**Product**
A four-axis desktop soldering robot with an iron and a wire feeder, sold from our catalogue to small electronics shops, contract assemblers and training labs. They solder through-hole joints by hand in batches and want the same joint every time. It arrives ready assembled.

**Work**
- Field of 400 x 400 x 100 mm; the iron turns ±360° about the vertical
- Up to 900 mm/s across the field, 400 mm/s vertically, 900°/s in rotation
- Repeatability ±0.05 mm
- Fixtures up to 350 x 350 mm, 15 kg with the boards
- 7 kg hanging from the vertical axis, tooling included

**Soldering**
- No more than 10 N from the tip on a joint
- Iron's tilt adjustable over at least 10°
- Wire of 0.4 to 1.0 mm from a 500 g reel, 0.8 mm as supplied, fed at 40 mm/s or more
- The tip is cleaned automatically between joints

**Bench and supplies**
- Base within 650 mm wide and 750 mm deep; height at most 1,050 mm. Moving parts and fixtures may pass the base inside the customer's guard
- At most 60 kg, for two people to lift
- 230 V mains, also usable from 100 V; 550 W; IEC 60320 inlet
- Dry air at 0.5 MPa through 6 mm tube

**Safety**
- On a stop, the hot iron must leave the work and must not sink
- Motors and heater lose power within 1 s of a stop
- A connection for a guard switch
- Overheating protection that doesn't rely on the controller

**Business**
- 300 a year
- Factory cost below $7,000, for a list price near $18,000
- Processes and suppliers are open

## Design

**What has to move**

The heaviest load is the 15 kg fixture, and the fastest move is 900 mm/s. The first question is whether the work or the frame travels front to back. I estimate column, beam and everything hanging on them at 26 kg. At 3 m/s² that asks 78 N before friction, on every move. A table with its carriage weighs about 1.3 kg, so the work side never passes 16.3 kg. The table moves. The price is that a 350 mm fixture passes the base by 86 mm at the rear and the console by 29 mm at the front, which the brief allows.

Two columns would be stiffer than one. In a 650 mm base, two 86 mm columns leave 478 mm between them, so a 350 mm fixture would pass. But the second column adds two more machined joints and closes the side from which people load. I take one column, 86 x 100 mm, at the rear left, and a cantilever beam. With 14.4 kg at the far end, 427 mm from the column's middle, the moment is 60 N m. Taken as a plain 5 mm tube, the 434 mm column lets the far end sink about 0.08 mm. This sag repeats at each position, so taught points absorb it.

**Two belt axes from one set of parts**

Ball screws of 20 mm lead would have to run at 2,700 rpm for 900 mm/s, where steppers have little torque left. A 20-tooth pulley of 3 mm pitch moves 60 mm a turn, so the motor runs at 900 rpm. It still gives 0.6 N m there, and 0.6 / 0.00955 = 63 N at the belt. Servos would have more in hand, but the cost aim decides for five-phase steppers without encoders on X, Y and Z.

Without encoders I keep a margin. Above 7 kg the controller lowers its 3 m/s² to 2.1: 16.3 x 2.1 = 34 N, and with the wipers about 45 N. Y carries about 14.4 kg with a full head, so 14.4 x 3 = 43 N plus wipers and chain drag. That is the tighter axis.

Both axes use the same motor, belt, idler, tensioner, belt jaw and pair of size 15 rails, 60 mm apart. On Y I take the unit's whole weight at the shaft, 162 mm in front of the rails' web: 141 x 0.162 = 23 N m, or 380 N across the gauge. Two blocks share that, against 5.4 kN each.

Solder balls and clipped leads must not reach the rails. The table wraps round a fixed cover, with its legs in the side gaps. In the beam, a ribbed strip closes the front, and the carriage reaches out above and below it on two lips with 1 mm of air on each side.

**Lifting and turning without carrying the motors**

A rotary unit on a vertical slide would be simple, but its motor would ride on the lifted mass. I use a 16 mm ball spline: the shaft slides through a nut that turns, and both motors stay in the housing. A ball screw beside the shaft lifts it through a block on a miniature rail.

The lifted weight is 81 N. On a 20-tooth belt pulley it would ask 81 x 0.00955 = 0.77 N m just to stand still. On the screw it is 81 x 0.020 / 2π = 0.26 N m at most, so a small 0.5 N m power-off brake holds it. A second one, on top of Z's motor, helps it to stop a full-speed descent. At 400 mm/s the screw turns at 1,200 rpm, and the drive gives 110 N. Leaving out rotor and friction, the remaining 29 N accelerates 8.3 kg at 3.5 m/s², so full speed comes after 23 mm of the 100.

R runs through two 3:1 belt stages. At 900°/s the motor turns at 1,350 rpm, and 0.15 N m x 9 leaves about 1.3 N m after losses. A multi-turn encoder tells which turn the shaft is on, because one flag can't.

**A light touch at the tip**

An 8 mm air cylinder with 10 mm of stroke lowers the iron. At 0.5 MPa it pushes with 0.5 x 50 = 25 N, which is too much for a joint. So the whole iron rides on a second, free slide with 5 mm of give, held down by its own weight and a light spring. I estimate 6 N.

The iron hangs on a plate whose holes lie on arcs centred on the joint. Tilting it from 75° to 90° in 5° steps therefore leaves the tip in place. The last column of holes is out of the iron's reach.

The feeder presses wire between a knurled and a smooth roller with 13 N. An encoder on the smooth one shows slip and an empty reel. Since air is on the bench anyway, a jet in a box at the left end of Y cleans the tip. A turning brush would need a motor and would wear the tip's plating.

**Making 300 a year**

The base is sand cast in A356. A die-casting tool of this size can't pay at 300 a year, and a casting brings ribs, bosses and walls in one piece. Rail seats and the column's dowel holes are cut in one set-up, which squares the axes to each other. Its walls have 1.5° of draft.

Column, beam, caps, strip, X carriage and chain tray are lengths of 6063 extrusion, machined only where something seats or passes through. Most covers are laser-cut sheet steel, folded where they turn a corner. The cable hood and the console's two cheeks are the only parts that need injection moulds of their own, as their rounded hollow shapes can't be folded. The frames of the Y and Z units are milled 6061. Rails, screw, spline, motors, air slide, heater, supplies and relays are bought.

**Cables and the stop**

The loom climbs inside the column, leaves the beam's roof and enters a drag chain with a least radius of 55 mm. A free loop 570 mm long is then meant to let the head turn a full turn each way.

The stop relay first cuts brakes, preheater and valves. The brakes grip and the iron's valve springs back, so the iron lifts. The controller slows X and Y, and 0.5 s later a contactor cuts motors and heater. The guard port and a temperature limiter with its own thermocouple lie in the same chain.

**Assembly and service**

The X drive and table go on the base, then column and beam, located by a round dowel and a diamond pin at each joint. The Y rails slide in from the beam's open end before its cap. The Z unit is built on its back plate and hung on the carriage. Chain, head and cleaner follow, and the electronics come up on the bottom pan. The tip changes by unscrewing one sleeve.

**Check against the brief**

- Field: the travel is met, 400 x 400 x 100 mm, with the tip 12 to 112 mm above the table. **Missed** in at least the leftmost 16 mm, where the cleaner stands 62 mm higher than the table and blocks the low joints. Even with the needle turned away, the leaning iron takes another 50 x tan 15° + 7.5 = 21 mm beside the box, so Y needs about 40 mm more travel at the beam's free end. The beam grows with it, and Y's rails and belt become longer than X's.
- ±360°: **missed** at the left end of Y, to be tested elsewhere. The wire tube bows out about 160 mm from the shaft and the column stands 119 mm behind it, so the tube has to bend aside. The feeder's outlet alone reaches 118 mm, which leaves no room for the bend. Outlet, tube and leads must be led closer to the shaft.
- Speeds: Z has 29 N to spare with a full head, less what rotor and friction take: to be tested. R's motor has torque left at 900°/s, but how soon a full 7 kg head gets there depends on its shape: to be tested. X reaches 900 mm/s up to 7 kg. At 15 kg half the acceleration would peak at √(1.5 x 0.4) = 0.77 m/s within 400 mm, so the controller allows 2.1 m/s² there: met, as √(2.1 x 0.4) = 0.92 m/s, for about 45 N of the 63 N. Y is to be tested with a full head.
- Repeatability: to be tested. A full step is 60 / 500 = 0.12 mm, so it rests on microstepping.
- Fixture 350 x 350 mm: met, 34 mm clear of the cleaner's plate. 15 kg: met by the drive sums above, at 2.1 m/s². 7 kg: met for lifting and holding; Y and R are to be tested with it.
- Tip force: about 6 N, to be tested. Tilt: met, 15°.
- Wire: rollers and guides take 0.3 to 1.2 mm, and 50 mm/s is met. The fitted needle suits 0.8 mm. Wire of 1.0 mm can't pass its 1.0 mm bore: missed until a wider needle is added, which the model doesn't have yet. The 500 g reel, 71 mm across, sits on the head: met.
- Tip cleaning: provided; its effect is to be tested.
- Size: met. The base is 584 x 635 mm, 640 over the front sockets' screws, and 959 mm high. The chain's bend passes the base by about 70 mm.
- Mass: met, 52 kg.
- Supplies: 230 V, inlet and air met. 100 V is to be tested, as 550 W draws at least 5.5 A there through a 6.3 A fuse; with a power factor below 0.87 the fuse must be larger. 550 W is to be tested too, as the three supplies could deliver more together.
- Stop: met with Z at rest, as one brake's 0.5 N m already exceeds the load's 0.26 N m and the iron lifts. In a full-speed descent one brake's spare 0.24 N m, or 75 N, would need 0.4² / (2 x 9) = 9 mm plus its own delay, and the iron lifts only 10 mm: it would sink after 3 ms of delay. That is why the second 0.5 N m brake sits on top of Z's motor, as a stronger one has no room beside R's motor. Together they have 0.74 N m, or 232 N, to spare and stop the load in 0.4² / (2 x 28) = 3 mm. That leaves at most 17 ms for the delay: to be tested. But the iron rises at only 100 mm/s while Z falls at up to 400, and an iron already raised can't rise at all, so the tip sinks first: missed in such a descent. The controller must slow Z early enough that it always stops above the work. Power goes off after 0.5 s: met.
- Guard port: met, with two channels in series with the stop button. Overheating: met. The iron's own limiter trips at 500 °C. The 10 W wire preheater works at 120 °C, and otherwise only the controller would limit it, so a thermal fuse on its body, in series with the cartridge, opens at 167 °C.
- Cost: not costed; parts and assembly hours must be priced against the $7,000 before release. Steppers without encoders, shared drive parts, sand casting and extrusions serve it.

Weak spots still open: lost steps on X, Y and Z go unseen until the next homing, so encoders or a homing check between boards must be added. R has only software limits to protect its cables and needs a hard stop just past a full turn each way. The USB lines have no surge protection; they need suppressors at the socket.

**Two large changes still open**

The model that follows has neither Y's longer travel nor the closer path for outlet, tube and leads. For Y, the beam, its rails, the belt and the drag chain have to be worked out together; for R, a bend of the tube that clears the column through a full turn each way. Both must come before release, as without them the robot misses the field and the turn that the brief asks for.

design.py (build123d, millimetres) builds the pieces and their assembly, and ends with product, the parts list, where each made piece names the folder of its shop programs. Its other words: bodies: what moves as one, the first standing still; joins: how the copies of a body hold; joints: a tree, each at 0 in the pose drawn; stops: copies that meet at the end of a range; loops: pins that close a linkage; couples: gears, screws, belts and cables; springs: their two ends; cables: drawn only; order: each copy with the way it comes from, and how far; show: about six seconds of the product at work; carries: the load of its use; yearly: how many are made in a year; spec: the ratings, loads, sizes and flows of such a product; drives: what moves each axis; tools: tool points with their payload; unit: two parts of one bought reducer or screw. Part 1 of 6:

FILE: design.py
"""Four-axis desktop soldering robot: table X, cantilever Y, spline shaft Z and R, wire feeder and iron."""
import math
from contextlib import contextmanager

from build123d import *


CUT = Mode.SUBTRACT
THIN, SHEET, STOUT, PAN_T, PLATE_T, ARM_T = 0.91, 1.21, 1.9, 2.28, 3.04, 4.76  # stock sheet gauges
PITCH = {2.5: 0.45, 3: 0.5, 4: 0.7, 5: 0.8, 6: 1, 8: 1.25}
CLEAR = {2.5: 2.9, 3: 3.4, 4: 4.5, 5: 5.5, 6: 6.6, 8: 9}
CAP_HEAD = {2.5: 4.5, 3: 5.5, 4: 7, 5: 8.5, 6: 10, 8: 13}  # ISO 4762
CLINCH_HOLE = {3: 4.2, 4: 5.4}
LEAD_IN, SEAT_STOCK = 0.4, 0.5  # so much is milled off an extrusion where a rail, a block or another member sits
SKIN, MOULD_DRAFT, RIB_DRAFT = 2.5, 1, 0.5  # wall and drafts of the mouldings
PRESS, TIGHT, SNUG, SLIP = 0.03, 0.02, 0.015, 0.03  # a pressed shaft is so much over; the seats of dowels and of bearings so much under; a hole for a stock rod so much over
DIAMOND_PLAY, DIAMOND_LAND, DIAMOND_FLANK = 0.02, 0.2, 30  # a diamond pin's head is so much under, its lands so much of its diameter wide, its flanks at this angle


def grid(dx, dy, nx=2, ny=2, at=(0, 0)):
    return [(at[0] + (i - (nx - 1) / 2) * dx, at[1] + (j - (ny - 1) / 2) * dy) for i in range(nx) for j in range(ny)]


def polar(r, angles, at=(0, 0)):
    return [(at[0] + r * math.cos(math.radians(a)), at[1] + r * math.sin(math.radians(a))) for a in angles]


def pm(half, middle=0):
    return middle - half, middle + half


def shifted(points, by):
    return [(p[0] + by[0], p[1] + by[1]) for p in points]


# Base
BASE_W, BASE_Y, DECK = 584, (-262, 317), 123
FOOT_D, FOOT_H = 30, 15
RIM = FOOT_H + PAN_T
BASE_CORNER, BASE_EDGE, DRAFT = 16, 7, 1.5
WALL, DECK_T, RIB_T, RIB_H, COLUMN_PAD = 6, 7, 5, 17, 14
RIB_Y = (-110, 60, 168)
FEET = [(x, y) for x in pm(274) for y in (-218, 296)]
PAN_SCREWS = [(x, y) for x in pm(277) for y in (-50, 120)]
DECK_HOLES = grid(80, 60, 2, 5, (218, 93))
REAR_NOTCHES, REAR_NOTCH_Z = ((-165, -10), (90, 255)), 84
FRONT_NOTCHES, FRONT_NOTCH_Z = ((-210, -130), (0, 250)), 62
AIR_HOLE = (-250, 152)

# Console
FRONT, KNEE, SLOPE, CONSOLE_BACK, CHEEK_HEEL = -318, 88, 30, -259.8, -262.6  # the back edges follow the draft of the base
CONSOLE_HALF, CHEEK_W, CHEEK_R, LEDGE_W, RETURN_W = 266, 15, 8, 12, 22
CONSOLE_Z = FOOT_H - STOUT
CONSOLE_TOP = KNEE + (CONSOLE_BACK - FRONT) * math.tan(math.radians(SLOPE))
CHEEK_CORNERS = [(CONSOLE_BACK, CONSOLE_TOP), (FRONT, KNEE), (FRONT, CONSOLE_Z), (CHEEK_HEEL, CONSOLE_Z)]
SEAL, SEAL_Z = (6, 6), 112
CHEEK_SCREWS, CHEEK_SHELF, INSERT_HOLE = (-305, -272), 2.6, 5.6
CHEEK_RIB, FRONT_RIBS, SLOPE_RIBS = (1.5, 9), (36, 58, 78), (14, 32, 50)  # they carry the console
PANEL = Location((-172.5, FRONT, KNEE), (SLOPE, 0, 0))
KEYPAD_W, KEYPAD_Y, KEYPAD_T = 131, (6, 60), 0.6
DISPLAYS, DISPLAY_SIZE = [(-38, 44), (9, 44), (43, 44)], (24, 12)
KEYS, KEY = [*grid(13.5, 0, 5, 1, (27, 14)), *grid(0, 14, 1, 2, (-26, 21))], 10
PANEL_BOARD, PANEL_BOARD_AT, PANEL_POSTS, POST_H = (128, 38), (0, 35), grid(118, 28, at=(0, 35)), 9
USB_AT, USB_CUT, LAN_AT, LAN_CUT = (21, 46), (16, 10), (44, 49), (18, 15)
DSUB = {9: (25.0, 17.0), 15: (33.3, 25.3), 25: (47.0, 39.0), 37: (63.5, 55.5)}  # IEC 60807 hole spacing and shell width
FRONT_PORTS = [(15, 205, 67), (15, 205, 47), (9, 205, 27)]
TAG_X, TAG_Y, TAG_LOW, TAG_SCREW, TAG_TERMINAL = (273, 291), (-262, -239), 1.5, (279, -246), (284, 6.5)
SWITCH_AT, SWITCH_CUT, SWITCH_WALL = (-285, 61), (22, 28.5), SKIN

# Electronics on the pan
PAN_HALF, PAN_Y, REAR_Y, REAR_X, REAR_TOP = 287, (-314, 313), 307, (-175, 263), 89
SUPPLIES, SUPPLY_SIZE, SUPPLY_HOLES = [(-200, -125), (-200, 115)], (115, 215, 30), grid(50, 150)
DRIVERS, DRIVER_SIZE = grid(0, 66, 1, 5, (-70, -75)), (96, 56, 26)
LOGIC_AT, LOGIC_SIZE = (-70, 140), (99, 82, 30)
FILTER_AT, FILTER_SIZE = (-90, 215), (84, 45, 30)
RELAY_AT, RELAY_SIZE = (130, 70), (100, 45, 36)
CONTACTOR_AT, CONTACTOR_SIZE = (70, 15), (70, 36, 34)
LIMITER_AT, LIMITER_SIZE = (160, 10), (80, 45, 30)
VALVES_AT, VALVES_SIZE = (200, 200), (70, 44, 34)
BOARD_AT, BOARD_SIZE, BOARD_POSTS, BOARD_T = (130, -110), (180, 120), [*grid(168, 108), (3, 39), (10, -54)], 1.6
BOARD_PLUGS = {"logic": (-62, 50), "heater supply": (-42, 50), "heater": (-16, 50), "unit": (14, 50), "feeder": (44.5, 50), "homes": (66, 50), "valves": (81, 28), "relay": (81, 9),
               "rear ports": (81, -26), "drivers": (-81, -8), "panel": (-55, -51), "data": (-12, -51), "front ports": (38, -51)}
INLET_AT, INLET_CUT, FAN_AT, FAN, FAN_HOLES = (-130, 52), (27.5, 32), (-52, 53), 60, 50
REAR_PORTS, AIR_INLET = [(37, 140, 66), (25, 140, 42), (9, 205, 66)], (228, 42)
EARTH_STUDS = {"inlet": (-130, 262), "units": (-158, 262), "console": (-186, -280)}
BASE_EARTH, CONSOLE_EARTH = (-190, 264), (-14, 11)
VENTS = grid(12, 0, 12, 1, (160, 130))

# Belt axes X and Y share guide and drive; x runs along the travel, z stands on the rail seat
TRAVEL, OVERRUN, WEB = 400, 3, 8
RAIL_L, RAIL_W, RAIL_H, RAIL_SINK, GAUGE, RAIL_PITCH = 520, 15, 12.5, 5.3, 60, 60  # size 15 profile rail
BLOCK_L, BLOCK_W, BLOCK_H, BLOCK_HOLES, BLOCK_SPAN = 40, 34, 24, 26, 52
RAIL_HOLES = grid(RAIL_PITCH, GAUGE, 9, 2)
BLOCKS = grid(BLOCK_SPAN, GAUGE)
BLOCK_SCREWS = [(x, y + s) for x, y in BLOCKS for s in pm(BLOCK_HOLES / 2)]
SHOULDER_Y, SHOULDER_H, SHOULDER_HALF = -(GAUGE + RAIL_W) / 2, 1.5, 236  # the first rail is pushed against it; the carriage lines up the second
MOTOR_AT, IDLER_AT = (-230, 0), (244, 0)
MOTOR_60 = dict(side=60, length=62, holes=50, pilot=36, shaft=8, out=26)
MOTOR_SCREWS = grid(MOTOR_60["holes"], MOTOR_60["holes"], at=MOTOR_AT)
BELT_W, BELT_Z, TEETH = 15, 12, 20
HTD3, GT2 = dict(pitch=3, land=0.38, tooth=1.17, back=0.85), dict(pitch=2, land=0.25, tooth=0.72, back=0.4)
BELT_R = TEETH * HTD3["pitch"] / (2 * math.pi)
TENSION_SCREWS, TENSION_PLAY = [(IDLER_AT[0] - 18, -5), (IDLER_AT[0] - 33, -5)], 3
IDLER_BEARINGS, CLIP = (2.7, 16.3), (3.2, 7, 0.6)  # the rings stand 0.3 proud of the idler's flanges; DIN 6799 groove, outside and thickness
JAW_AT, JAW_L, JAW_BACK, JAW_Z, JAW_GAPS, GAP_D, BELT_SQUEEZE = 7.5, 22, 2.3, 0.5, 7, 1.587, 0.15
JAW_SCREWS, BACK_SCREWS, BACK_FACE = grid(14, 0, 2, 1, (JAW_AT, 5.2)), grid(0, 18.2, 1, 2, (JAW_AT, BELT_Z)), BELT_R + HTD3["back"] - BELT_SQUEEZE
SLED_HALF, SLED_T, BUFFER_D, BUFFER_L = 44, 8, 10, 15
END = TRAVEL / 2 + SLED_HALF + OVERRUN + BUFFER_L
BUFFERS = grid(44, 0, 2, 1, (0, 29.5))  # they can give 10 mm before anything else meets; the loaded table at full speed (6.6 J) takes 8
HOME_AT, HOME_SIZE, HOME_WAY = (-184, -4), (25, 6, 6), (-165, -4)  # the home switch lies inside the belt's loop, and a pin in the carriage passes 1 over it
HOME_SCREWS, HOME_PIN = [(3, 0), (9, 0)], (JAW_AT, HOME_AT[1])

# X unit
X_MID, X_SEAT, X_NOW = (36, 28), 104, -23
X_AXIS = Plane((*X_MID, X_SEAT), x_dir=(0, -1, 0), z_dir=(0, 0, 1)).location
X_SLED = X_AXIS * Pos(X_NOW, 0, 0)
TROUGH, TROUGH_R, FIXTURE_HOLES = (END - 1, 51), 8, grid(300, 26)  # the casting is bolted down through these holes while it is faced
COVER_L, COVER_W, COVER_TOP, COVER_LIP = 556, 144, 43, 10
GUARD, GUARD_Y, GUARD_SCREWS = (500, 10, 4), 66, (-200, 0, 200)
COVER_SCREWS = grid(526, 126)
TABLE, TABLE_TOP, TABLE_T, LEG_IN = 170, 53, 7, 73.5
TABLE_SCREWS = grid(40, TABLE / 2 + LEG_IN)
TABLE_TAPS = [p for p in grid(40, 40, 5, 5) if p != (0, 0) and (abs(p[0]) == 80 or abs(p[1]) == 80 or max(map(abs, p)) == 40)]
TABLE_DOWELS, TABLE_PORTS = grid(0, 120, 1, 2), [(47, -12), (37, -12), (12, -12), (-8, -12), (10, 32), (-10, 32)]

# Column and beam
COLUMN_AT, COLUMN_SIZE, COLUMN_R, COLUMN_WALL, SLOT_SPAN = (-217, 223), (86, 100), 9, 5, 50
COLUMN_SCREWS, COLUMN_DOWELS = grid(40, 46), [(0, -43), (0, 40)]
BEAM_X, BEAM_Y, BEAM_Z = (-252, 272), (172, 272), (557, 668)
BEAM_FLOOR, BEAM_ROOF, BEAM_BACK, WEB_Y, WEB_TOP = 8, 7, 5, 216, 656
LIP_Z, STRIP_Z, STRIP_Y, RIBS, RIB_PITCH = 573, (583, 649), (174, 178), 7, 3.4
CAP_T, CAP_RETURN, CAP_Y, CAP_R, STRIP_IN = 8, 12, 181, 10, 5
CAP_SCREWS = [*grid(64, 103.5, at=(223, 612.75)), (220, 625)]
Y_MID, Y_NOW = (10, 613), 31
Y_AXIS = Plane((Y_MID[0], WEB_Y, Y_MID[1]), x_dir=(1, 0, 0), z_dir=(0, -1, 0)).location
Y_SLED = Y_AXIS * Pos(Y_NOW, 0, 0)
HEAD_WAY = 19  # in the roof, over the screws of the column
OPEN_WAY, TRAY_WAY = [p for p in shifted(COLUMN_SCREWS, COLUMN_AT) if p[1] < WEB_Y]  # these two lead to the rails and are plugged
PLUG_HEAD = (22, 1.5)  # the plug at the end of the tray is let in flush
LOOM_IN, LOOM_OUT = ((-217, 236), (-217, 247), 20), ((-222, 241), (-208, 241), 30)
HOOD_BOX_X, HOOD_BOX_D, HOOD_BOX_POSTS = (-259, -160), 40, [(-175, 580), (-175, 645)]
Y_LIPS, Y_LIP_HALF, Y_FACE, Y_LIP_SCREWS = ((-39, -31), (37, 47)), 21, 45, 15

# Drag chain
TRAY_X, CHAIN_Y, TRAY_W, TRAY_T = (-193, 232), 218, 62, 6
TRAY_SCREWS = grid(150, 0, 3, 1, (50, WEB_Y + WEB / 2))
LINK, LINK_H, LINK_W, LINK_SHOULDER, CHAIN_END = 30.5, 36, 50, 12.5, 44
LINK_STOPS = (-1, 32)  # a link's nose meets the next one's shoulder one degree past straight, and at a radius of 55
CHAIN_HEADINGS = [0] * 10 + [4, 14, 38, 60, 84, 108, 131, 154, 165, 165, 165, 165, 165]
CHAIN_PINS = [(-147, BEAM_Z[1] + TRAY_T + LINK_H / 2 + 0.5)]
for heading in CHAIN_HEADINGS:
    CHAIN_PINS += polar(LINK, [heading], CHAIN_PINS[-1])
CHAIN = [Location((x, CHAIN_Y, z), (0, -h, 0)) for (x, z), h in zip(CHAIN_PINS, CHAIN_HEADINGS + [180])]  # the moving end is level
END_SCREWS, END_FLOOR = grid(0, 22, 1, 2, (32, 0)), LINK_H / 2 + 0.5

# Z and R unit; the origin lies on the shaft's axis
SHAFT_Y, SHAFT_D, Z_TRAVEL, Z_NOW = 54, 16, 100, 90
UNIT = Pos(Y_MID[0] + Y_NOW, SHAFT_Y, 0)
LIFT = UNIT * Pos(0, 0, Z_NOW)
CASE_HALF, CASE_FLAT, CASE_FRONT, CASE_BEVEL, CASE_LAP = 68, 42, -37, -28, 50
CASE_Z, CASE_LOW, SIDE_FRONT = (593, 920), 571, 42
BACK_Y = (107, 117)
INNER = CASE_HALF - SHEET - PLATE_T
LID_Z = CASE_Z[1] - SHEET
CASE_SCREWS, SILL_SCREW, SIDE_SCREWS, SIDE_SILL_SCREW = [(46, z) for z in (700, 769, 838)], (1, 600), [(112, z) for z in (582, 698, 867)], (57, 600)
TIE_SCREW = (SIDE_SILL_SCREW[0], CASE_SCREWS[0][1])
EDGE_SCREWS = grid(90, 0, 2, 1, (0, 112))
HOOD_W, HOOD_FRONT, HOOD_BACK, HOOD_R, HOOD_Z, HOOD_SLOPE = 52, -62, 8, 22, (723, 959), 14
HOOD_FLARE, HOOD_KNEE, HOOD_FLANGE, HOOD_WALL = 9, 775, 40, SKIN
HOOD_SCREWS, HOOD_TOP_SCREWS = grid(68, 0, 2, 1, (0, 731)), grid(68, 0, 2, 1, (0, -10))
# inside
SILL_Z, BOSS_Z, BRAKE_Z, R_MOTOR_Z = (594, 606), 620, 602, 600
SILL_SCREWS, SILL_DOWELS = [(x, 600) for x in (-54, -24, 12)], [(x, 600) for x in (-44, 2)]
SCREW_AT, LAY_AT, R_MOTOR_AT = (0, 54), (-41, 69), (42, 82)
MOTOR_60Z, Z_BRAKE = dict(MOTOR_60, length=44, out=20), (46, 25)  # the second brake sits on the motor
MOTOR_42, R_ENCODER = dict(side=42, length=40, holes=31, pilot=22, shaft=5, out=24), (30, 14)
MOTOR_35 = dict(side=35, length=28, holes=26, pilot=22, shaft=5, out=20)
BEARINGS = {"684": (4, 9, 4), "685": (5, 11, 5), "688": (8, 16, 5), "708": (8, 22, 7), "6901": (12, 24, 6), "6806": (30, 42, 7)}
NUT_BEARINGS, LAY_BEARINGS, SCREW_BEARINGS, SHAFT_BEARINGS = (601, 613), (597, 615), (792, 799), (673, 679)
NUT_KEEPERS, LAY_KEEPERS = polar(24.5, (30, 150, 270)), polar(11.5, (60, 240), LAY_AT)
SCREW_KEEPERS, SHAFT_KEEPERS = polar(14.5, (0, 180), SCREW_AT), polar(15.5, (90, 270))
NUT_FLANGE, NUT_SCREWS, BRAKE_SCREWS = (624, 629), polar(18.5, (45, 135, 225, 315)), polar(20, (90, 210, 330), SCREW_AT)
BELT_1_Z, BELT_2_Z, BIG_TEETH = 588, 641.5, 60
R_MOTOR_SCREWS, R_MOTOR_PLAY = grid(MOTOR_42["holes"], MOTOR_42["holes"], at=R_MOTOR_AT), 0.6  # the motor slides to tension the first belt
Z_MOTOR_SCREWS = grid(MOTOR_60Z["holes"], MOTOR_60Z["holes"], at=SCREW_AT)
BIG_R, ROLLER_PLAY = BELT_R * BIG_TEETH / TEETH, 6  # a roller slides against the back of the second belt
RUN_ANGLE = math.degrees(math.atan2(LAY_AT[1], LAY_AT[0]) - math.asin((BIG_R - BELT_R) / math.hypot(*LAY_AT)))
ROLLER_AT, = polar(39, [RUN_ANGLE], *polar(BIG_R + HTD3["back"] + BEARINGS["688"][1] / 2, [RUN_ANGLE + 90]))
ROLLER_Z, ROLLER_SCREW_Z = BELT_2_Z - BEARINGS["688"][2] / 2, SILL_Z[0] + 4.5
SCREW_LEAD, BALL_NUT_SCREWS = 20, polar(17.5, (30, 150, 210, 330), SCREW_AT)
ARM_Z, GUIDE_Z, GUIDE_FACE, Z_RAIL, Z_RAIL_HOLES = (657, 685), 640, 94, (608, 778), grid(0, 25, 1, 7, (0, 693))
GUIDE_SCREWS = grid(20, 20, at=(0, GUIDE_Z))
Z_LOW_OVERRUN = 1  # the lower stop pin holds the lifting block before the ball nut meets the second R belt
Z_BUFFERS = [(-31, ARM_Z[0] - Z_LOW_OVERRUN - BUFFER_D / 2), (-31, ARM_Z[1] + Z_TRAVEL + OVERRUN + BUFFER_D / 2)]
BRACKET_Z, Z_PLATE_Z, Z_FLAG, R_SENSOR_X, R_POST_SCREWS = (790, 806), (834, 844), (0, 26), 44.5, grid(0, 10, 1, 2, (49.5, 0))
UNIT_LOOM, SENSOR_HOLES, SENSOR_H = (-43, 872), 19, 13

# Head, drawn as it stands with the shaft 10 below its top
CLAMP_X, CLAMP_Y, CLAMP_Z, EAR_X, EAR_Z, SLIT = (-11, 7), (-12, 12), (474, 555), 18, 533, 1.5
PINCH_SCREWS, SHAFT_END, STEM_D = [(12.8, 539), (12.8, 549.5)], 535, 10
SHAFT_FLAT, SHAFT_FLAT_Z, STEM_DOWEL = 6.5, 545, (4.3, 3.2)  # a set screw in a notch of the shaft and a dowel beside the stem clock the head to R
BRACKET_Y, BAR_X, BAR_Z, NECK_X, LEG_X, LEG_Z, LEG_FRONT = (-12, 6), (-46, 22), (444, 457), (-9, 14), (-37, -15), 394.5, -6
BAR_SCREWS, STEM_SCREW, STEM_AT, STAY_TOP = [(-41, 450.5), (-22, 450.5)], (16, 450.5), (-1, -3), BAR_Z[1] + 2 * PAN_T
WORK_Z, IRON_ANGLE, IRON_STROKE, CUSHION_LEAN, CUSHION_STROKE, NEEDLE_ANGLE = 259, 75, 10, 15, 5, 45
CUSHION = Pos(-28.5, 0, 418) * Rot(0, -CUSHION_LEAN, 0)
IRON = Pos(0, 0, WORK_Z) * Rot(0, 90 - IRON_ANGLE, 0) * Pos(0, 0, IRON_STROKE)
NEEDLE_IN_IRON = Pos(-1, 0, 1.5) * Rot(0, IRON_ANGLE + NEEDLE_ANGLE - 180, 0)
ARC_R, ARC_Y, ARC_ROWS, ARC_COLUMNS, ARC_SET = (148, 170), (22, 28), (152, 159, 166), (100, 105, 110, 115, 120), 120

# Cushion slide; z runs along its stroke
CUSHION_SCREWS, CUSHION_BLOCK, CUSHION_RAIL, CUSHION_RAIL_HOLES = grid(15, 20), (26, 20), (-14, 12), grid(0, 16, 1, 2, (0, -1))
CUSHION_BAR_X, CUSHION_BAR_Y, LUG_X, LUG_Y, LUG_Z = (-18, 7), (16, 22), (-14, -5), 6.5, (17, 25)
STOP_SCREW, STOP_DOWEL, STOP_D = (3.5, -20), (-2.5, -20.5), 3
STOP_T = 7  # with the iron upright, the upper speed controller passes behind the stop
UPPER_STOP = (3, CUSHION_RAIL[1] + 1 + CUSHION_STROKE + STOP_D / 2)
SPRING_Y, SPRING_POSTS, POST_D, POST_NECK = 10, (-17.5, 21), 2.5, 6.5

# Iron; z runs up from the tip
BODY_X, BODY_Y, BODY_Z, BODY_CHIN, BODY_BEVEL = (-12, 14), (-12, 8), (100, 160), (-9, 113), 2.5
FRONT_VENTS, TOP_VENTS, VENT_W = grid(3.8, 0, 4, 1, (-3.5, 106.5)), grid(3.8, 0, 4, 1, (0, -3)), 2.5
THUMB_AT, BODY_SCREWS, PLUG_AT, PLUG_SEAT = (6.5, 126.5), [(-8.5, 118.5), (8, 149)], (-2.5, 148.5), 13
SADDLE_Z, SADDLE_GAP, NECK_SCREWS, NECK_FRONT, SHANK_D, SHIELD_T, HEATER_TAIL = 91, 0.4, grid(17, 0, 2, 1, (0, 95.5)), -8, 9, 1, 8
SLIDE_X, SLIDE_Z, SLIDE_SCREWS, SLIDE_SWITCHES, SLIDE_PORTS, ADJUSTER_AT = (-13, 13), (76, 168), [(0, 92), (0, 150)], [(0, 104), (0, 122)], [(18, 129.5), (18, 87)], (9, 18)
ADJUSTER_IN, SLIDE_LUG_W, SLIDE_LUG_H, SLIDE_LUG_PLAY = 7, 4, 6, 0.2  # a lug of the slide's table lands on the adjuster's end
ADJUSTER_END = SLIDE_Z[0] + ADJUSTER_IN
SLIDE_LUG_Z = (ADJUSTER_END + IRON_STROKE, ADJUSTER_END + IRON_STROKE + SLIDE_LUG_H)
BOX_X, BOX_Y, BOX_Z, BOX_SCREWS, BOX_INLET, BOX_SIDE_INLET = (-10, 22), (ARC_Y[1], 45), (78, 172), [(0, 83), (0, 165)], (10, 36.5), (36.5, 160)
HATCH_Z, HATCH_SCREWS = (BOX_Z[0], 141), grid(0, 52, 1, 2, (36.5, 109.5))
TIP_L, TIP_D, SLEEVE_D, SLEEVE_Z, SLEEVE_BEAD, SLEEVE_NUT = 20, 7.5, 14.5, (22, 83), (17.5, 68), (18, 73)

# Needle's linkage, in the iron's frame; the clamp, holder and preheater have z along the needle
ARM_FACE, ARM_FOOT, ARM_SCREWS = -15, (-22, 84), grid(0, 8, 1, 2, (2.5, 108))
SHELF_X, SHELF_Y, SHELF_Z, SHELF_SCREW, JACK_SCREW, BOSS_TOP = (-42, -14.5), (-7, 7), (69.5, 74.5), (-18.5, 0), (-38, 0), 80
ROD_X, ROD_D, ROD_L, ROD_SEAT, ROD_SCREW = -30, 5, 40, 9.5, (-30, 77)
ANGLE_BLOCK_X, ANGLE_BLOCK_Y, ANGLE_BLOCK_Z, ANGLE_SCREW = (-42, -25.5), (-7, 8), (55, SHELF_Z[0]), (-35.5, 59)
CRADLE_T, CRADLE_FLOOR, CRADLE_TOP, CRADLE_PLAY, CRADLE_LUG_FRONT, EAR_AT = 3, 50, 64, 1, -3, (-31, 39.5)
SIDE_SCREW = (5.5, 60)  # a spanner turns it from the front, and the key for the shelf's screw passes before it
LINK_Y, NEEDLE_LINK_W, PIVOT, GRIP_SCREW, NEEDLE_CLAMP_W = (ANGLE_BLOCK_Y[1] - PLATE_T, ANGLE_BLOCK_Y[1]), 10, (13.5, 58), (-5.5, 58), 9
HOLDER_D, HOLDER_BORE, HOLDER_Z, PREHEATER_Z, COLLAR_SCREW, CARTRIDGE_SCREW = 6, 3.2, (32, 98), (86, 112), (0, 89.5), (-7.8, 99)
LEADS, LEAD_PLUGS, LEAD_PLUG_D, LEAD_PLUG_L, LEAD_TIE = Pos(0, 0, 120) * Rot(0, -12, 0), ((-7.5, 0), (3, 0)), 6.5, 34, 26

# Feeder and reel
FEEDER_X, FEEDER_Y, FEEDER_Z, FEEDER_WALLS = (-96, -11), (-12, 38), (474, 537), (8, 4, 3)
FEED_Y, FEED_Z, FEED_SCREWS = (-30, -12), (479, 534), grid(57, 41, at=(-44.5, 508.5))
FEED_ROLLER, FEED_D, PINCH_D, WIRE_D, FEED_DOWELS = (-54, 497), 20, 16, 0.8, grid(0, 41, 1, 2, (-36, 508.5))
WIRE_Y, WIRE_Z, PINCH_ROLLER = -24.5, FEED_ROLLER[1] + (FEED_D + WIRE_D) / 2, (FEED_ROLLER[0], FEED_ROLLER[1] + (FEED_D + PINCH_D) / 2 + WIRE_D)
WINDOW_T, GUIDE_D, GUIDE_BORE, GUIDE_L, GUIDE_GAP, COVER_KNOB = 3, 4, 1.4, 42, 8.5, (-80, 498)
PRESSURE_KNOB, RELEASE_KNOB, KNOB_Z = (-80, -17.2), (-27, -17.2), 535.8
# The pinch roller rides on a sprung arm. Without wire the arm lies on the floor of its room and the rims stay 0.2 apart, so that the encoder stands still
PINCH_ARM_X, PINCH_ARM_Y, PINCH_ARM_Z, PINCH_PIVOT = (-84, -23), (-20.2, -12.2), (PINCH_ROLLER[1] - 4, PINCH_ROLLER[1] + 3), (-38, PINCH_ROLLER[1])
PINCH_DROP, PINCH_LIFT, PINCH_SEAT = 1.6, 2.8, PINCH_ARM_Z[1] - 4
PINCH_SPRING = dict(wire=0.5, outer=4, active_coils=10, free_length=15, fitted_length=11)  # 13 N on the wire
FEEDER_SCREWS, FEEDER_LID_SCREWS, FEEDER_LOOM, LID_LOOM = [(-4, 503), (-4, 522)], grid(77, 47, at=(-53.5, 505.5)), (14, 521), (-34, 518)
ENCODER_D, ENCODER_T = 10, 2
SPOOL_AT, SPOOL_D, SPOOL_Y, SPOOL_BORE, SPOOL_ARM_SCREWS = (57, 498), 71, (-62, 3), 19, [(-2, 510), (-2, 528)]

# Tip cleaner
MOUNT_AT, MOUNT_W, MOUNT_Y, MOUNT_T, MOUNT_ROOF = (-223, 44), 100, (-50, 138), 15, 5
MOUNT, MOUNT_TOP = Pos(MOUNT_AT[0], 0, DECK), DECK + MOUNT_T
MOUNT_SCREWS, MOUNT_END_SCREWS, MOUNT_SLOTS, MOUNT_SLOT_Y = grid(80, 164, at=MOUNT_AT), grid(80, 0, 2, 1, (0, 9.5)), pm(15), (-44, -14)
FENCE_X, FENCE_Y, FENCE, FENCE_CAP, ANGLE_W, ANGLE_T, ANGLE_L, ANGLE_HOLE = (-266, -175), 4, 20, 2, 14, 4, 19, 14
BIN_X, BIN_Y, BIN_TOP, BIN_FLANGE, BIN_GAP = (-243, -176), (14, 136), 218, 14, 2
BIN_SCREWS, MOUTH_X, MOUTH_Y, MOUTH_Z, LID_SKIRT = grid(108, 53, at=(75, 176.5)), (-212, -186), 75, 198, 9
FOOT_X, FOOT_FRONT, FOOT_TOP, FOOT_SCREWS, BOX_KNOBS = (-223, -176), -3, 170, [(-207, 166), (-185, 166)], (-212, -181)
BAFFLE_X, BAFFLE_Y, BAFFLE_Z, BAFFLE_SCREW = (-238, -214), 32, (188, 214), (-230, 193)
LIP_BLOCK, LIP_BLOCK_SCREW, LIP_SCREW = ((-193, -178), (7, BIN_Y[0]), (185, 196)), (-188, 189.5), (-182, 10.5)
STAND, STAND_SCREWS, REACH_Z, REACH_SCREW = ((-228, -208), (2, BIN_Y[0]), (178, 189)), grid(11, 0, 2, 1, (-218, 183.5)), (171, 178), (-218, 9)
NOZZLE_AT, NOZZLE_POST_D, NOZZLE_POST_Z, NOZZLE_AIM = (-203, 4), 6, (165, 190.5, 196), 14.5  # it looks at the tip, at the left end of Y
NOZZLE = Pos(*NOZZLE_AT, NOZZLE_POST_Z[2]) * Rot(0, 0, -NOZZLE_AIM)
NOZZLE_BLOCK, SPIGOT, AIR_Z, GLAND_AT, GLAND_H = (pm(5.5), (-7, 8), (0, 12)), (4, 3.5), 7.5, (0, 1.5), 6
NOZZLE_D, NOZZLE_WALL, NOZZLE_RISE, NOZZLE_R, NOZZLE_BEND, NOZZLE_TAIL = 4, 0.8, 6, 8, 180, 6  # the bent pipe keeps the spatter from flying out of the mouth
JET_D, JET_WALL, JET_Y = 2, 0.3, (4, 38)
THROTTLE_Z, THROTTLE_LEG, ELBOW = 7, 20, (9.5, 19)


# Features

ACROSS = {"x": Plane.YZ, "y": Plane.XZ, "z": Plane.XY}


def way(face):
    """The unit vector of "+x", "-y" and so on."""
    return Vector(*[(a == face[1]) * (1 if face[0] == "+" else -1) for a in "xyz"])


def outline(*corners):
    """A polygon; a third number rounds that corner."""
    with BuildSketch() as sketch:
        Polygon(*[c[:2] for c in corners], align=None)
        for c in corners:
            if len(c) > 2 and c[2]:
                fillet(sketch.vertices().sort_by_distance((c[0], c[1], 0))[0], c[2])
    return sketch.sketch


def rect(a, b, r=0):
    return outline((a[0], b[0], r), (a[1], b[0], r), (a[1], b[1], r), (a[0], b[1], r))


def rects(size, centres, r=0):
    with BuildSketch() as sketch:
        with Locations(*centres):
            RectangleRounded(*size, r) if r else Rectangle(*size)
    return sketch.sketch


def discs(d, *centres):
    with BuildSketch() as sketch:
        with Locations(*(centres or [(0, 0)])):
            Circle(d / 2)
    return sketch.sketch


def slot(a, b, width):
    with BuildSketch() as sketch:
        SlotCenterPoint(((a[0] + b[0]) / 2, (a[1] + b[1]) / 2), b, width)
    return sketch.sketch


def hexagon(flats):
    with BuildSketch() as sketch:
        RegularPolygon(flats / 2, 6, major_radius=False)
    return sketch.sketch


def folded(line, t):
    """The section of a bent sheet: one face runs along line, the metal lies to its left, the inner radius is t."""
    runs = [(Vector(b) - Vector(a)).normalized() for a, b in zip(line, line[1:])]
    near, far = [], []
    for p, a, b in zip(line, runs[:1] + runs, runs + runs[-1:]):
        turn = a.cross(b).Z
        q = Vector(p) + Vector(-a.Y - b.Y, a.X + b.X) * (t / (1 + a.dot(b)))
        near.append((*p, 0 if abs(turn) < 1e-6 else 2 * t if turn > 0 else t))
        far.append((q.X, q.Y, 0 if abs(turn) < 1e-6 else t if turn > 0 else 2 * t))
    return outline(*near, *far[::-1])


def pad(axis, span, sketch, mode=Mode.ADD, frame=Location()):
    """Extrudes a sketch, drawn in the two other coordinates, over a span of the axis."""
    plane = ACROSS[axis].offset(-span[0] if axis == "y" else span[0])
    along = (frame * Pos(way("+" + axis))).position - frame.position
    extrude(frame * (plane * sketch), amount=span[1] - span[0], dir=along, mode=mode)


def block(x, y, z, mode=Mode.ADD):
    pad("z", z, rect(x, y), mode)


def spin(*profile, mode=Mode.ADD):
    """Revolves (diameter, z) corners about z."""
    revolve(Plane.XZ * outline(*[(d / 2, z) for d, z in profile]), Axis.Z, mode=mode)


def on(face, level, points, frame=Location()):
    """Seats on a face such as "+z": their z axes look out of the metal."""
    k = "xyz".index(face[1])
    return [frame * Plane((*p[:k], level, *p[k:]), x_dir=way("+y" if k == 0 else "+x"), z_dir=way(face)).location for p in points]


def hole(seats, d, depth, kind="drill", blind=False, counterbore=None, countersink=0):
    """Drilled, tapped, reamed or bored holes. Blind tapped and reamed holes end in the drill's point."""
    mouth = [(d, 0)]
    if counterbore:
        mouth = [(counterbore[0], 0), (counterbore[0], -counterbore[1]), (d, -counterbore[1])]
    elif countersink or kind in ("ream", "bore"):
        wide = countersink or d + 2 * LEAD_IN
        mouth = [(wide, 0), (d, (d - wide) / 2)]
    floor = [(d, -depth), (0, -depth)]
    if blind and kind != "bore":
        core, more = (d - PITCH[d], 2 * PITCH[d]) if kind == "tap" else (round(d - 0.2, 1), 0.6) if kind == "ream" else (d, 0)
        floor = [(d, -depth), *([(core, -depth), (core, -depth - more)] if more else []), (0, -depth - more - 0.18 * core)]
    with BuildPart() as tool:
        spin((0, 0), *mouth, *floor)
    with Locations(*seats):
        add(tool.part, mode=CUT)


def tap(seats, m, depth, blind=True):
    hole(seats, m, depth, "tap", blind)


def clear(seats, m, depth, sunk=0, flat=False):
    """Clearance holes; sunk: depth of the counterbore for a cap screw; flat: countersunk for ISO 10642."""
    hole(seats, CLEAR[m], depth, counterbore=(CAP_HEAD[m] + 0.5, sunk) if sunk else None, countersink=2.24 * m * flat)


def seen(frame, x, z):
    """A point of a tilted frame in the x-z plane."""
    p = (frame * Pos(x, 0, z)).position
    return p.X, p.Z


# Base and console

def tub(inset, top, edge, low):
    inset -= (RIM - low) * math.tan(math.radians(DRAFT))
    with BuildPart() as body:
        plan = rect(pm(BASE_W / 2 - inset), (BASE_Y[0] + inset, BASE_Y[1] - inset), BASE_CORNER - inset)
        extrude(Plane.XY.offset(low) * plan, amount=top - low, taper=DRAFT)
        fillet(body.edges().group_by(Axis.Z)[-1], edge)
    return body.part


def hanging(sketch, low, top=DECK - DECK_T, root=2.5):
    """A rib, boss or pad under the deck, drafted toward its lower end and filleted at its root."""
    with BuildPart() as body:
        extrude(Plane.XY.offset(low) * sketch, amount=top - low, dir=(0, 0, 1), taper=-DRAFT)
        if root:
            block(pm(BASE_W), pm(BASE_W), (top, top + 1))
            fillet(body.faces().filter_by(Plane.XY).sort_by(Axis.Z)[1].inner_wires()[0].edges(), root)
    return body.part


BELLY_PADS = [((64, 64), X_MID[1] - MOTOR_AT[0]), ((30, 66), X_MID[1] - IDLER_AT[0] + 16)]  # for motor and tensioner


def base_casting(stock=0):
    """The tub with its belly, ribs and bosses; stock is left on deck, rim and pads, and in the trough."""
    belly, under, rim = X_SEAT - WEB + 1, DECK - DECK_T, RIM - stock
    with BuildPart() as room:
        add(tub(WALL, under, 3, rim))
        add(hanging(rect(pm(TROUGH[1] + WALL, X_MID[0]), pm(330)), belly), mode=CUT)
        for y in RIB_Y:
            add(hanging(rect(pm(300), pm(RIB_T / 2, y)), under - RIB_H), mode=CUT)
        add(hanging(rects((80, 104), [COLUMN_AT], 12), DECK - COLUMN_PAD), mode=CUT)
        for x, y in FEET + PAN_SCREWS:
            half, corner = 5.5 if (x, y) in FEET else 4.5, 30 * (y == FEET[-1][1])
            add(hanging(rect(sorted((x - math.copysign(half, x), math.copysign(310, x))), (y - half, y + half + corner), half - 0.5), RIM - 3), mode=CUT)
        for size, y in BELLY_PADS:
            add(hanging(rects(size, [(X_MID[0], y)], 4), X_SEAT - WEB - stock, belly + 1, 0), mode=CUT)
    with BuildPart() as casting:
        add(tub(0, DECK, BASE_EDGE, rim))
        if stock:
            extrude(casting.faces().sort_by(Axis.Z)[-1], amount=stock, taper=30)
            add(hanging(rect(pm(TROUGH[1] - stock - 0.6, X_MID[0]), pm(TROUGH[0] - stock - 0.6, X_MID[1]), TROUGH_R), X_SEAT + SHOULDER_H + stock, DECK + stock, 0), mode=CUT)
        add(room.part, mode=CUT)
        for notches, y, top in ((REAR_NOTCHES, BASE_Y[1], REAR_NOTCH_Z), (FRONT_NOTCHES, BASE_Y[0], FRONT_NOTCH_Z)):
            for a, b in notches:
                pad("y", pm(12, y), outline((a - 3, 0), (b + 3, 0), (b, top, 6), (a, top, 6)), CUT)
    return casting.part


def drive_cutouts():
    """Slots in which the idler's stud and the tensioner's screws slide."""
    return [slot((x - TENSION_PLAY, y), (x + TENSION_PLAY, y), w) for (x, y), w in zip([IDLER_AT, *TENSION_SCREWS], (10.3, 4.5, 4.5))]


def drive_holes(axis):
    tap(on("+z", 0, RAIL_HOLES + MOTOR_SCREWS, axis), 4, WEB, blind=False)
    tap(on("+z", 0, shifted(HOME_SCREWS, HOME_AT), axis), 2.5, WEB, blind=False)
    hole(on("+z", 0, [HOME_WAY], axis), 6, WEB)
    for cutout in drive_cutouts():
        pad("z", (-WEB, 0), cutout, CUT, axis)


def make_base():
    with BuildPart() as base:
        add(base_casting())
        pad("z", (SHOULDER_H, DECK), rect(pm(TROUGH[0]), pm(TROUGH[1]), TROUGH_R), CUT, X_AXIS)
        seat_plan = [(SHOULDER_HALF, SHOULDER_Y, 2), (SHOULDER_HALF, -TROUGH[1], TROUGH_R), (TROUGH[0], -TROUGH[1], TROUGH_R), (*TROUGH, TROUGH_R)]
        pad("z", (0, SHOULDER_H), outline(*mirrored(seat_plan)), CUT, X_AXIS)
        drive_holes(X_AXIS)
        hole(on("+z", 0, [MOTOR_AT], X_AXIS), MOTOR_60["pilot"] + 0.05, WEB, "bore")
        clear(on("+z", 0, FIXTURE_HOLES, X_AXIS), 6, WEB)
        tap(on("+z", DECK, DECK_HOLES + MOUNT_SCREWS) + on("+z", DECK - X_SEAT, COVER_SCREWS, X_AXIS), 4, DECK_T, blind=False)
        tap(on("+z", DECK - X_SEAT, [(x, y) for x in GUARD_SCREWS for y in pm(GUARD_Y)], X_AXIS), 3, DECK_T, blind=False)
        hole(on("+z", DECK, [AIR_HOLE]), 6, DECK_T)
        hole(on("-z", DECK - COLUMN_PAD, shifted(COLUMN_SCREWS, COLUMN_AT)), CLEAR[8], COLUMN_PAD, counterbore=(17, 2))
        hole(on("+z", DECK, shifted(COLUMN_DOWELS, COLUMN_AT)), 6 - TIGHT, COLUMN_PAD, "ream")
        pad("z", (DECK - COLUMN_PAD, DECK), slot(*shifted([(0, -20), (0, 20)], COLUMN_AT), 20), CUT)  # the loom's way
        hole(on("-z", DECK - COLUMN_PAD, [BASE_EARTH]), 4, 10.5, "tap", blind=True, counterbore=(10, 1))
        tap(on("-z", RIM, FEET), 5, 14)
        tap(on("-z", RIM, PAN_SCREWS), 4, 10)
    return base.part


def dsub_shell(pins, grow=0.0):
    half = DSUB[pins][1] / 2 + grow
    return outline((-half, 4.2 + grow, 2), (1.4 - half, -4.2 - grow, 2), (half - 1.4, -4.2 - grow, 2), (half, 4.2 + grow, 2))


def dsub_screws(ports):
    return [(x + s, z) for pins, x, z in ports for s in pm(DSUB[pins][0] / 2)]


def ears(at, size):
    """Where the two screws of a flanged unit on the pan stand."""
    return grid(size[0] - 9, 0, 2, 1, at)


FLANGED_UNITS = [*[("Driver", at, DRIVER_SIZE) for at in DRIVERS[:4]], ("Feed driver", DRIVERS[4], DRIVER_SIZE), ("Mains filter", FILTER_AT, FILTER_SIZE), ("Safety relay", RELAY_AT, RELAY_SIZE),
                 ("Contactor", CONTACTOR_AT, CONTACTOR_SIZE), ("Temperature limiter", LIMITER_AT, LIMITER_SIZE), ("Valve block", VALVES_AT, VALVES_SIZE)]
UNIT_SCREWS = [p for name, at, size in FLANGED_UNITS for p in ears(at, size)]
SUPPLY_SCREWS = [p for at in SUPPLIES for p in shifted(SUPPLY_HOLES, at)]
LOGIC_SCREWS, INLET_SCREWS, PAN_NUTS = grid(55, 0, 2, 1, LOGIC_AT), grid(40, 0, 2, 1, INLET_AT), UNIT_SCREWS + shifted(BOARD_POSTS, BOARD_AT)
CHEEK_PLACES = [(x, y) for y in CHEEK_SCREWS for x in pm(CONSOLE_HALF - LEDGE_W / 2)]

def make_pan():
    with BuildPart() as pan:
        neck, back = BASE_Y[0] + 4, REAR_Y - 4 * PAN_T
        half = [(CONSOLE_HALF - 0.3, PAN_Y[0], 2), (CONSOLE_HALF - 0.3, neck, 2), (PAN_HALF, neck, 10), (PAN_HALF, PAN_Y[1], 10)]
        gap = [(REAR_X[1] + 3, PAN_Y[1]), (REAR_X[1] + 3, back), (REAR_X[0] - 3, back), (REAR_X[0] - 3, PAN_Y[1])]
        pad("z", (FOOT_H, RIM), outline(*half, *gap, *[(-x, y, r) for x, y, r in half[::-1]]))
        pad("x", REAR_X, folded([(back, FOOT_H), (REAR_Y, FOOT_H), (REAR_Y, REAR_TOP)], PAN_T))
        rear = (REAR_Y - PAN_T, REAR_Y)
        pad("y", rear, rects(INLET_CUT, [INLET_AT], 2), CUT)
        pad("y", rear, rects((5, 38), grid(8.5, 0, 5, 1, FAN_AT), 2.4), CUT)
        for pins, x, z in REAR_PORTS:
            pad("y", rear, Pos(x, z) * dsub_shell(pins, 0.3), CUT)
        pad("z", (FOOT_H, RIM), rects((5, 50), VENTS, 2.4), CUT)
        clear(on("+y", REAR_Y, dsub_screws(REAR_PORTS)), 3, PAN_T)
        clear(on("+y", REAR_Y, grid(FAN_HOLES, FAN_HOLES, at=FAN_AT)), 4, PAN_T)
        hole(on("+y", REAR_Y, [AIR_INLET]), 14.2, PAN_T)
        clear(on("+z", RIM, FEET), 5, PAN_T)
        clear(on("+z", RIM, PAN_SCREWS + CHEEK_PLACES + SUPPLY_SCREWS), 4, PAN_T)
        clear(on("+z", RIM, LOGIC_SCREWS), 3, PAN_T)
        hole(on("+z", RIM, PAN_NUTS) + on("+y", REAR_Y, INLET_SCREWS), CLINCH_HOLE[3], PAN_T)
        hole(on("+z", RIM, [TAG_SCREW]), CLINCH_HOLE[4], PAN_T)
        hole(on("+z", RIM, EARTH_STUDS.values()), 4, PAN_T)
    return pan.part


def make_earth_bracket():
    """Its screw takes the lead of a wrist strap."""
    with BuildPart() as bracket:
        pad("x", TAG_X, folded([(TAG_Y[1], FOOT_H), (TAG_Y[0], FOOT_H), (TAG_Y[0], TAG_LOW)], PAN_T))
        clear(on("-z", FOOT_H - PAN_T, [TAG_SCREW]), 4, PAN_T)
        clear(on("-y", TAG_Y[0], [TAG_TERMINAL]), 4, PAN_T)
    return bracket.part


def make_console():
    with BuildPart() as console:
        pad("x", pm(CONSOLE_HALF - 0.3), folded([(CONSOLE_BACK, CONSOLE_TOP), (FRONT, KNEE), (FRONT, CONSOLE_Z), (FRONT + RETURN_W, CONSOLE_Z)], STOUT))
        front = (FRONT, FRONT + STOUT)
        pad("y", front, rects(USB_CUT, [USB_AT]), CUT)
        pad("y", front, rects(LAN_CUT, [LAN_AT]), CUT)
        for pins, x, z in FRONT_PORTS:
            pad("y", front, Pos(x, z) * dsub_shell(pins, 0.3), CUT)
        clear(on("-y", FRONT, dsub_screws(FRONT_PORTS)), 3, STOUT)
        pad("z", (-STOUT, 0), rects(DISPLAY_SIZE, DISPLAYS, 1), CUT, PANEL)
        pad("z", (-STOUT, 0), rects((14, 3), [(-50, 11)], 1), CUT, PANEL)  # for the keypad's tail
        hole(on("+z", 0, PANEL_POSTS, PANEL), CLINCH_HOLE[3], STOUT)
        hole(on("+z", 0, [CONSOLE_EARTH], PANEL), 4, STOUT)
        clear(on("-z", CONSOLE_Z, CHEEK_PLACES[:2]), 4, STOUT)
    return console.part


def cheek_body(side, wall):
    """The outside of a cheek, or the hollow that lies a wall's thickness inside it."""
    with BuildSketch() as plan:
        add(outline(*CHEEK_CORNERS))
        offset(amount=-wall, kind=Kind.INTERSECTION)
    with BuildPart() as body:
        extrude(Plane.YZ.offset(CONSOLE_HALF) * plan.sketch, amount=CHEEK_W - wall, taper=MOULD_DRAFT)
        fillet([e for e in body.edges().group_by(Axis.X)[-1] if e.center().Y < CHEEK_HEEL - wall - 1], CHEEK_R - wall)
        if side < 0:
            mirror(about=Plane.YZ, mode=Mode.REPLACE)
    return body.part


def cheek_ribs(side):
    """Ribs and a shelf stand on the skin and reach under the console and over the pan."""
    grown, (t, deep) = 2 * CHEEK_W * math.tan(math.radians(RIB_DRAFT)), CHEEK_RIB
    with BuildSketch() as ribs:
        add(rects((2 * deep, t + grown), [(FRONT, z) for z in FRONT_RIBS]))
        with Locations(Location((FRONT, KNEE), SLOPE)):
            add(rects((t + grown, 2 * deep), [(s, 0) for s in SLOPE_RIBS]))
        add(rect((FRONT, CONSOLE_BACK), (RIM - grown / 2, RIM + CHEEK_SHELF + grown / 2)))
    with BuildSketch() as room:
        add(outline(*CHEEK_CORNERS))
        offset(amount=-STOUT, kind=Kind.INTERSECTION)
    with BuildPart() as bounds:
        add(cheek_body(1, SKIN / 2))
        extrude(Plane.YZ.offset(CONSOLE_HALF) * room.sketch, amount=-LEDGE_W, taper=RIB_DRAFT)
    with BuildPart() as body:
        extrude(Plane.YZ.offset(CONSOLE_HALF + CHEEK_W) * ribs.sketch, amount=-CHEEK_W - LEDGE_W, taper=RIB_DRAFT)
        add(bounds.part, mode=Mode.INTERSECT)
        if side < 0:
            mirror(about=Plane.YZ, mode=Mode.REPLACE)
    return body.part


def cheek(side):
    with BuildPart() as body:
        add(cheek_body(side, 0))
        add(cheek_body(side, SKIN), mode=CUT)
        add(cheek_ribs(side))
        if side > 0:
            pad("x", (CONSOLE_HALF, CONSOLE_HALF + CHEEK_W), rects(SWITCH_CUT, [SWITCH_AT], 2), CUT)
        hole(on("-z", RIM, [p for p in CHEEK_PLACES if p[0] * side > 0]), INSERT_HOLE, CHEEK_SHELF)
    return body.part


def make_right_cheek():
    return cheek(1)


def make_left_cheek():
    return cheek(-1)


def make_control_board():
    with BuildPart() as board:
        pad("z", (0, BOARD_T), rects(BOARD_SIZE, [(0, 0)]))
        pad("z", (0, BOARD_T), discs(3.2, *BOARD_POSTS), CUT)
    return board.part


def make_panel_board():
    with BuildPart() as board:
        pad("z", (0, BOARD_T), rects(PANEL_BOARD, [PANEL_BOARD_AT]))
        pad("z", (0, BOARD_T), discs(3.2, *PANEL_POSTS), CUT)
    return board.part


# Pieces that the X and Y drives share

def make_tensioner():
    with BuildPart() as body:
        pad("z", (-WEB - 8, -WEB), rect((IDLER_AT[0] - 41, IDLER_AT[0] + 9), pm(10), 3))
        hole(on("+z", -WEB, [IDLER_AT]), 8, 8, "ream")
        tap(on("+z", -WEB, TENSION_SCREWS), 4, 8, blind=False)
    return body.part


IDLER_TOP = IDLER_BEARINGS[1] + BEARINGS["685"][2]
CLIP_TOP = IDLER_TOP + CLIP[2] + 0.05
IDLER_STUD = [(0, -WEB - 7.5), (7.2, -WEB - 7.5), (8 + PRESS, -WEB - 7), (8 + PRESS, -WEB), (10, -WEB), (10, 0.4), (6.4, 2.2), (6.4, IDLER_BEARINGS[0]), (5, IDLER_BEARINGS[0]),
              (5, IDLER_TOP), (CLIP[0], IDLER_TOP), (CLIP[0], CLIP_TOP), (5, CLIP_TOP), (5, CLIP_TOP + 1), (4.4, CLIP_TOP + 1.3), (0, CLIP_TOP + 1.3)]


def turned(profile):
    with BuildPart() as body:
        spin(*profile)
    return body.part


def make_idler_stud():
    return turned(IDLER_STUD)


JAW_LAND = BELT_R - HTD3["land"]
JAW_GAP_CENTRES = grid(HTD3["pitch"], 0, JAW_GAPS, 1, (JAW_AT, JAW_LAND - HTD3["tooth"] + GAP_D / 2))


def make_belt_jaw():
    """Its round gaps are 0.1 narrower than the HTD 3M teeth, and the belt back presses these home."""
    with BuildPart() as jaw:
        block(pm(JAW_L / 2, JAW_AT), (JAW_BACK, JAW_LAND), (JAW_Z, BLOCK_H))
        for x, y in JAW_GAP_CENTRES:
            pad("z", (JAW_Z, BLOCK_H), slot((x, y), (x, JAW_LAND + 1), GAP_D), CUT)
        tap(on("+z", BLOCK_H, JAW_SCREWS), 3, 8)
        clear(on("-y", JAW_BACK, BACK_SCREWS), 2.5, JAW_LAND - JAW_BACK)
    return jaw.part


def make_belt_back():
    with BuildPart() as plate:
        pad("y", (BACK_FACE, BACK_FACE + PAN_T), rect(pm(JAW_L / 2, JAW_AT), pm(BELT_Z - JAW_Z, BELT_Z), 2))
        tap(on("-y", BACK_FACE, BACK_SCREWS), 2.5, PAN_T, blind=False)
    return plate.part


def sled_holes(sunk=BLOCK_SCREWS):
    top = BLOCK_H + SLED_T
    clear(on("+z", top, sunk), 4, SLED_T, sunk=4.5)
    clear(on("+z", top, JAW_SCREWS), 3, SLED_T, sunk=3.5)
    hole(on("+z", top, [HOME_PIN]), 4 - TIGHT, SLED_T, "ream")


# X unit

def x_carriage_section(stock=0):
    top, knee = TABLE_TOP - TABLE_T - 2 + stock, BLOCK_H + SLED_T
    half = [(TROUGH[1], BLOCK_H - stock), (TROUGH[1] + 1, BLOCK_H)] * bool(stock) + [(LEG_IN, BLOCK_H, 3), (TABLE / 2, knee + 5, 2), (TABLE / 2, top), (LEG_IN, top), (LEG_IN, knee, 1.5)]
    return outline(*mirrored(half))


def make_x_carriage():
    with BuildPart() as carriage:
        pad("x", pm(SLED_HALF), x_carriage_section())
        sled_holes()
        tap(on("+z", TABLE_TOP - TABLE_T - 2, TABLE_SCREWS), 4, 7.5)
    return carriage.part


def make_table():
    under = TABLE_TOP - TABLE_T
    with BuildPart() as table:
        pad("z", (under - 2, TABLE_TOP), rects((TABLE, TABLE), [(0, 0)], 3))
        block(pm(TABLE), pm(LEG_IN), (0, under), CUT)
        tap(on("+z", TABLE_TOP, TABLE_TAPS), 4, TABLE_T + 2, blind=False)
        hole(on("+z", TABLE_TOP, TABLE_DOWELS), 4, TABLE_T, "ream")
        hole(on("+z", TABLE_TOP, TABLE_PORTS), 6, TABLE_T)
        clear(on("+z", TABLE_TOP, TABLE_SCREWS), 4, TABLE_T + 2, sunk=5)
    return table.part


def sensor_screws(at):
    return [(at[0] + s, at[1]) for s in pm(SENSOR_HOLES / 2)]


def make_end_block():
    deck, top, back, side = DECK - X_SEAT, COVER_TOP - STOUT, -COVER_L / 2 + 4, COVER_W / 2 - 4
    with BuildPart() as end:
        half = [(back, side, 2), (4 - END, side, 2), (4 - END, 58, 1), (-END, 52, 6)]
        pad("z", (deck, top), outline(*half, *[(x, -y, r) for x, y, r in half[::-1]]))
        clear(on("+z", top, COVER_SCREWS[:2]), 4, top - deck)
        tap(on("+x", -END, BUFFERS), 4, 8)
    return end.part


def make_guard_strip():
    with BuildPart() as strip:
        block(pm(GUARD[0] / 2), pm(GUARD[1] / 2), (0, GUARD[2]))
        clear(on("+z", GUARD[2], [(x, 0) for x in GUARD_SCREWS]), 3, GUARD[2], flat=True)
    return strip.part


def make_x_cover():
    (a, b), (c, d), low = pm(COVER_L / 2), pm(COVER_W / 2), DECK - X_SEAT + 0.3
    with BuildPart() as cover:
        pad("x", pm(b - 3 * STOUT), folded([(d, COVER_TOP - COVER_LIP), (d, COVER_TOP), (c, COVER_TOP), (c, COVER_TOP - COVER_LIP)], STOUT))
        pad("y", pm(d - 2 * STOUT), folded([(b, low), (b, COVER_TOP), (a, COVER_TOP), (a, low)], STOUT))
        for x in ((a, a + STOUT), (b - STOUT, b)):
            block(x, pm(d), (low, COVER_TOP - 3 * STOUT))
        clear(on("+z", COVER_TOP, COVER_SCREWS), 4, STOUT)
    return cover.part


# Column and beam

def column_section():
    w, d = COLUMN_SIZE[0] / 2, COLUMN_SIZE[1] / 2
    a, b, s = w - COLUMN_WALL, d - COLUMN_WALL, SLOT_SPAN / 2
    lobe = [(a, s - 11, 2), (w - 30, s - 11, 6), (w - 30, s + 6, 6), (w - 15, s + 6, 2), (w - 13, s + 10, 2), (a, s + 10, 2), (a, b, 4), (7, b, 1), (7, b - 11, 5)]
    right = [(x, -y, r) for x, y, r in lobe[::-1]] + lobe
    with BuildSketch() as section:
        RectangleRounded(*COLUMN_SIZE, COLUMN_R)
        add(outline(*right, *[(-x, y, r) for x, y, r in right[::-1]]), mode=CUT)
        for side in (-1, 1):
            add(rects((8, 6), [(side * w, y) for y in pm(s)]), mode=CUT)
            add(rects((5, 11), [(side * (w - 5.5), y) for y in pm(s)], 1), mode=CUT)
    return section.sketch


def make_column():
    length = BEAM_Z[0] - DECK
    with BuildPart() as column:
        pad("z", (0, length), column_section())
        for face, level in (("-z", 0), ("+z", length)):
            tap(on(face, level, COLUMN_SCREWS), 8, 22)
            hole(on(face, level, COLUMN_DOWELS), 6 - TIGHT * (level > 0), 8, "ream", blind=True)
    return column.part


def beam_section(stock=0):
    """As extruded it has stock under its floor, on the web and on the shoulder of the lower rail."""
    (front, back), (low, high) = BEAM_Y, BEAM_Z
    floor, roof, shoulder = low + BEAM_FLOOR, high - BEAM_ROOF, Y_MID[1] + SHOULDER_Y + stock
    foot = [(front + 3, low), (front + 4, low - stock), (back - 4, low - stock), (back - 3, low)] * bool(stock)
    step_up = [(WEB_Y - SEAT_STOCK, WEB_TOP), (WEB_Y, WEB_TOP)] * (not stock)
    web = [(WEB_Y - SEAT_STOCK, roof, 1), *step_up, (WEB_Y - stock, shoulder), (WEB_Y - SHOULDER_H, shoulder), (WEB_Y - SHOULDER_H, floor, 1)]
    with BuildSketch() as section:
        add(outline((front, low, 1), *foot, (back, low, 2), (back, high, 2), (front, high, 1), (front, roof, 0.5), *web, (front + 5, floor, 1), (front + 5, LIP_Z, 0.5), (front, LIP_Z, 0.5)))
        add(rect((WEB_Y + WEB, back - BEAM_BACK), (floor, roof), 2), mode=CUT)
    return section.sketch


def motor_window():
    return rect((BEAM_X[0] - 20, Y_MID[0] + MOTOR_AT[0] + 32), pm(32, Y_MID[1]), 6)


def make_beam():
    with BuildPart() as beam:
        pad("x", BEAM_X, beam_section())
        for x in BEAM_X:
            block(pm(CAP_RETURN, x), (BEAM_Y[0], CAP_Y), BEAM_Z, CUT)
        drive_holes(Y_AXIS)
        pad("y", (BEAM_Y[1] - BEAM_BACK, BEAM_Y[1]), motor_window(), CUT)
        hole(on("+z", 0, [MOTOR_AT], Y_AXIS), MOTOR_60["pilot"] + 0.05, WEB, "bore")
        clear(on("+z", BEAM_Z[0] + BEAM_FLOOR, shifted(COLUMN_SCREWS, COLUMN_AT)), 8, BEAM_FLOOR, flat=True)
        pad("z", (BEAM_Z[1] - BEAM_ROOF, BEAM_Z[1]), discs(HEAD_WAY, *shifted(COLUMN_SCREWS, COLUMN_AT)), CUT)
        pad("z", (BEAM_Z[1] - PLUG_HEAD[1], BEAM_Z[1]), discs(PLUG_HEAD[0] + 1, TRAY_WAY), CUT)
        hole(on("-z", BEAM_Z[0], shifted(COLUMN_DOWELS, COLUMN_AT)), 6, BEAM_FLOOR, "ream")
        pad("z", (BEAM_Z[0], BEAM_Z[0] + BEAM_FLOOR), slot(*LOOM_IN), CUT)
        pad("z", (BEAM_Z[1] - BEAM_ROOF, BEAM_Z[1]), slot(*LOOM_OUT), CUT)
        tap(on("+z", BEAM_Z[1], TRAY_SCREWS), 4, 9)
        tap(on("+y", BEAM_Y[1], HOOD_BOX_POSTS), 4, BEAM_BACK, blind=False)
        tap(on("-x", BEAM_X[0], CAP_SCREWS[:4]) + on("+x", BEAM_X[1], CAP_SCREWS), 3, 6)
    return beam.part


def strip_section():
    with BuildSketch() as section:
        add(slot((sum(STRIP_Y) / 2, STRIP_Z[0] + 2), (sum(STRIP_Y) / 2, STRIP_Z[1] - 2), STRIP_Y[1] - STRIP_Y[0]))
        add(rects((1.6, 1.2), grid(0, RIB_PITCH, 1, RIBS, (STRIP_Y[0], sum(STRIP_Z) / 2))), mode=CUT)
    return section.sketch
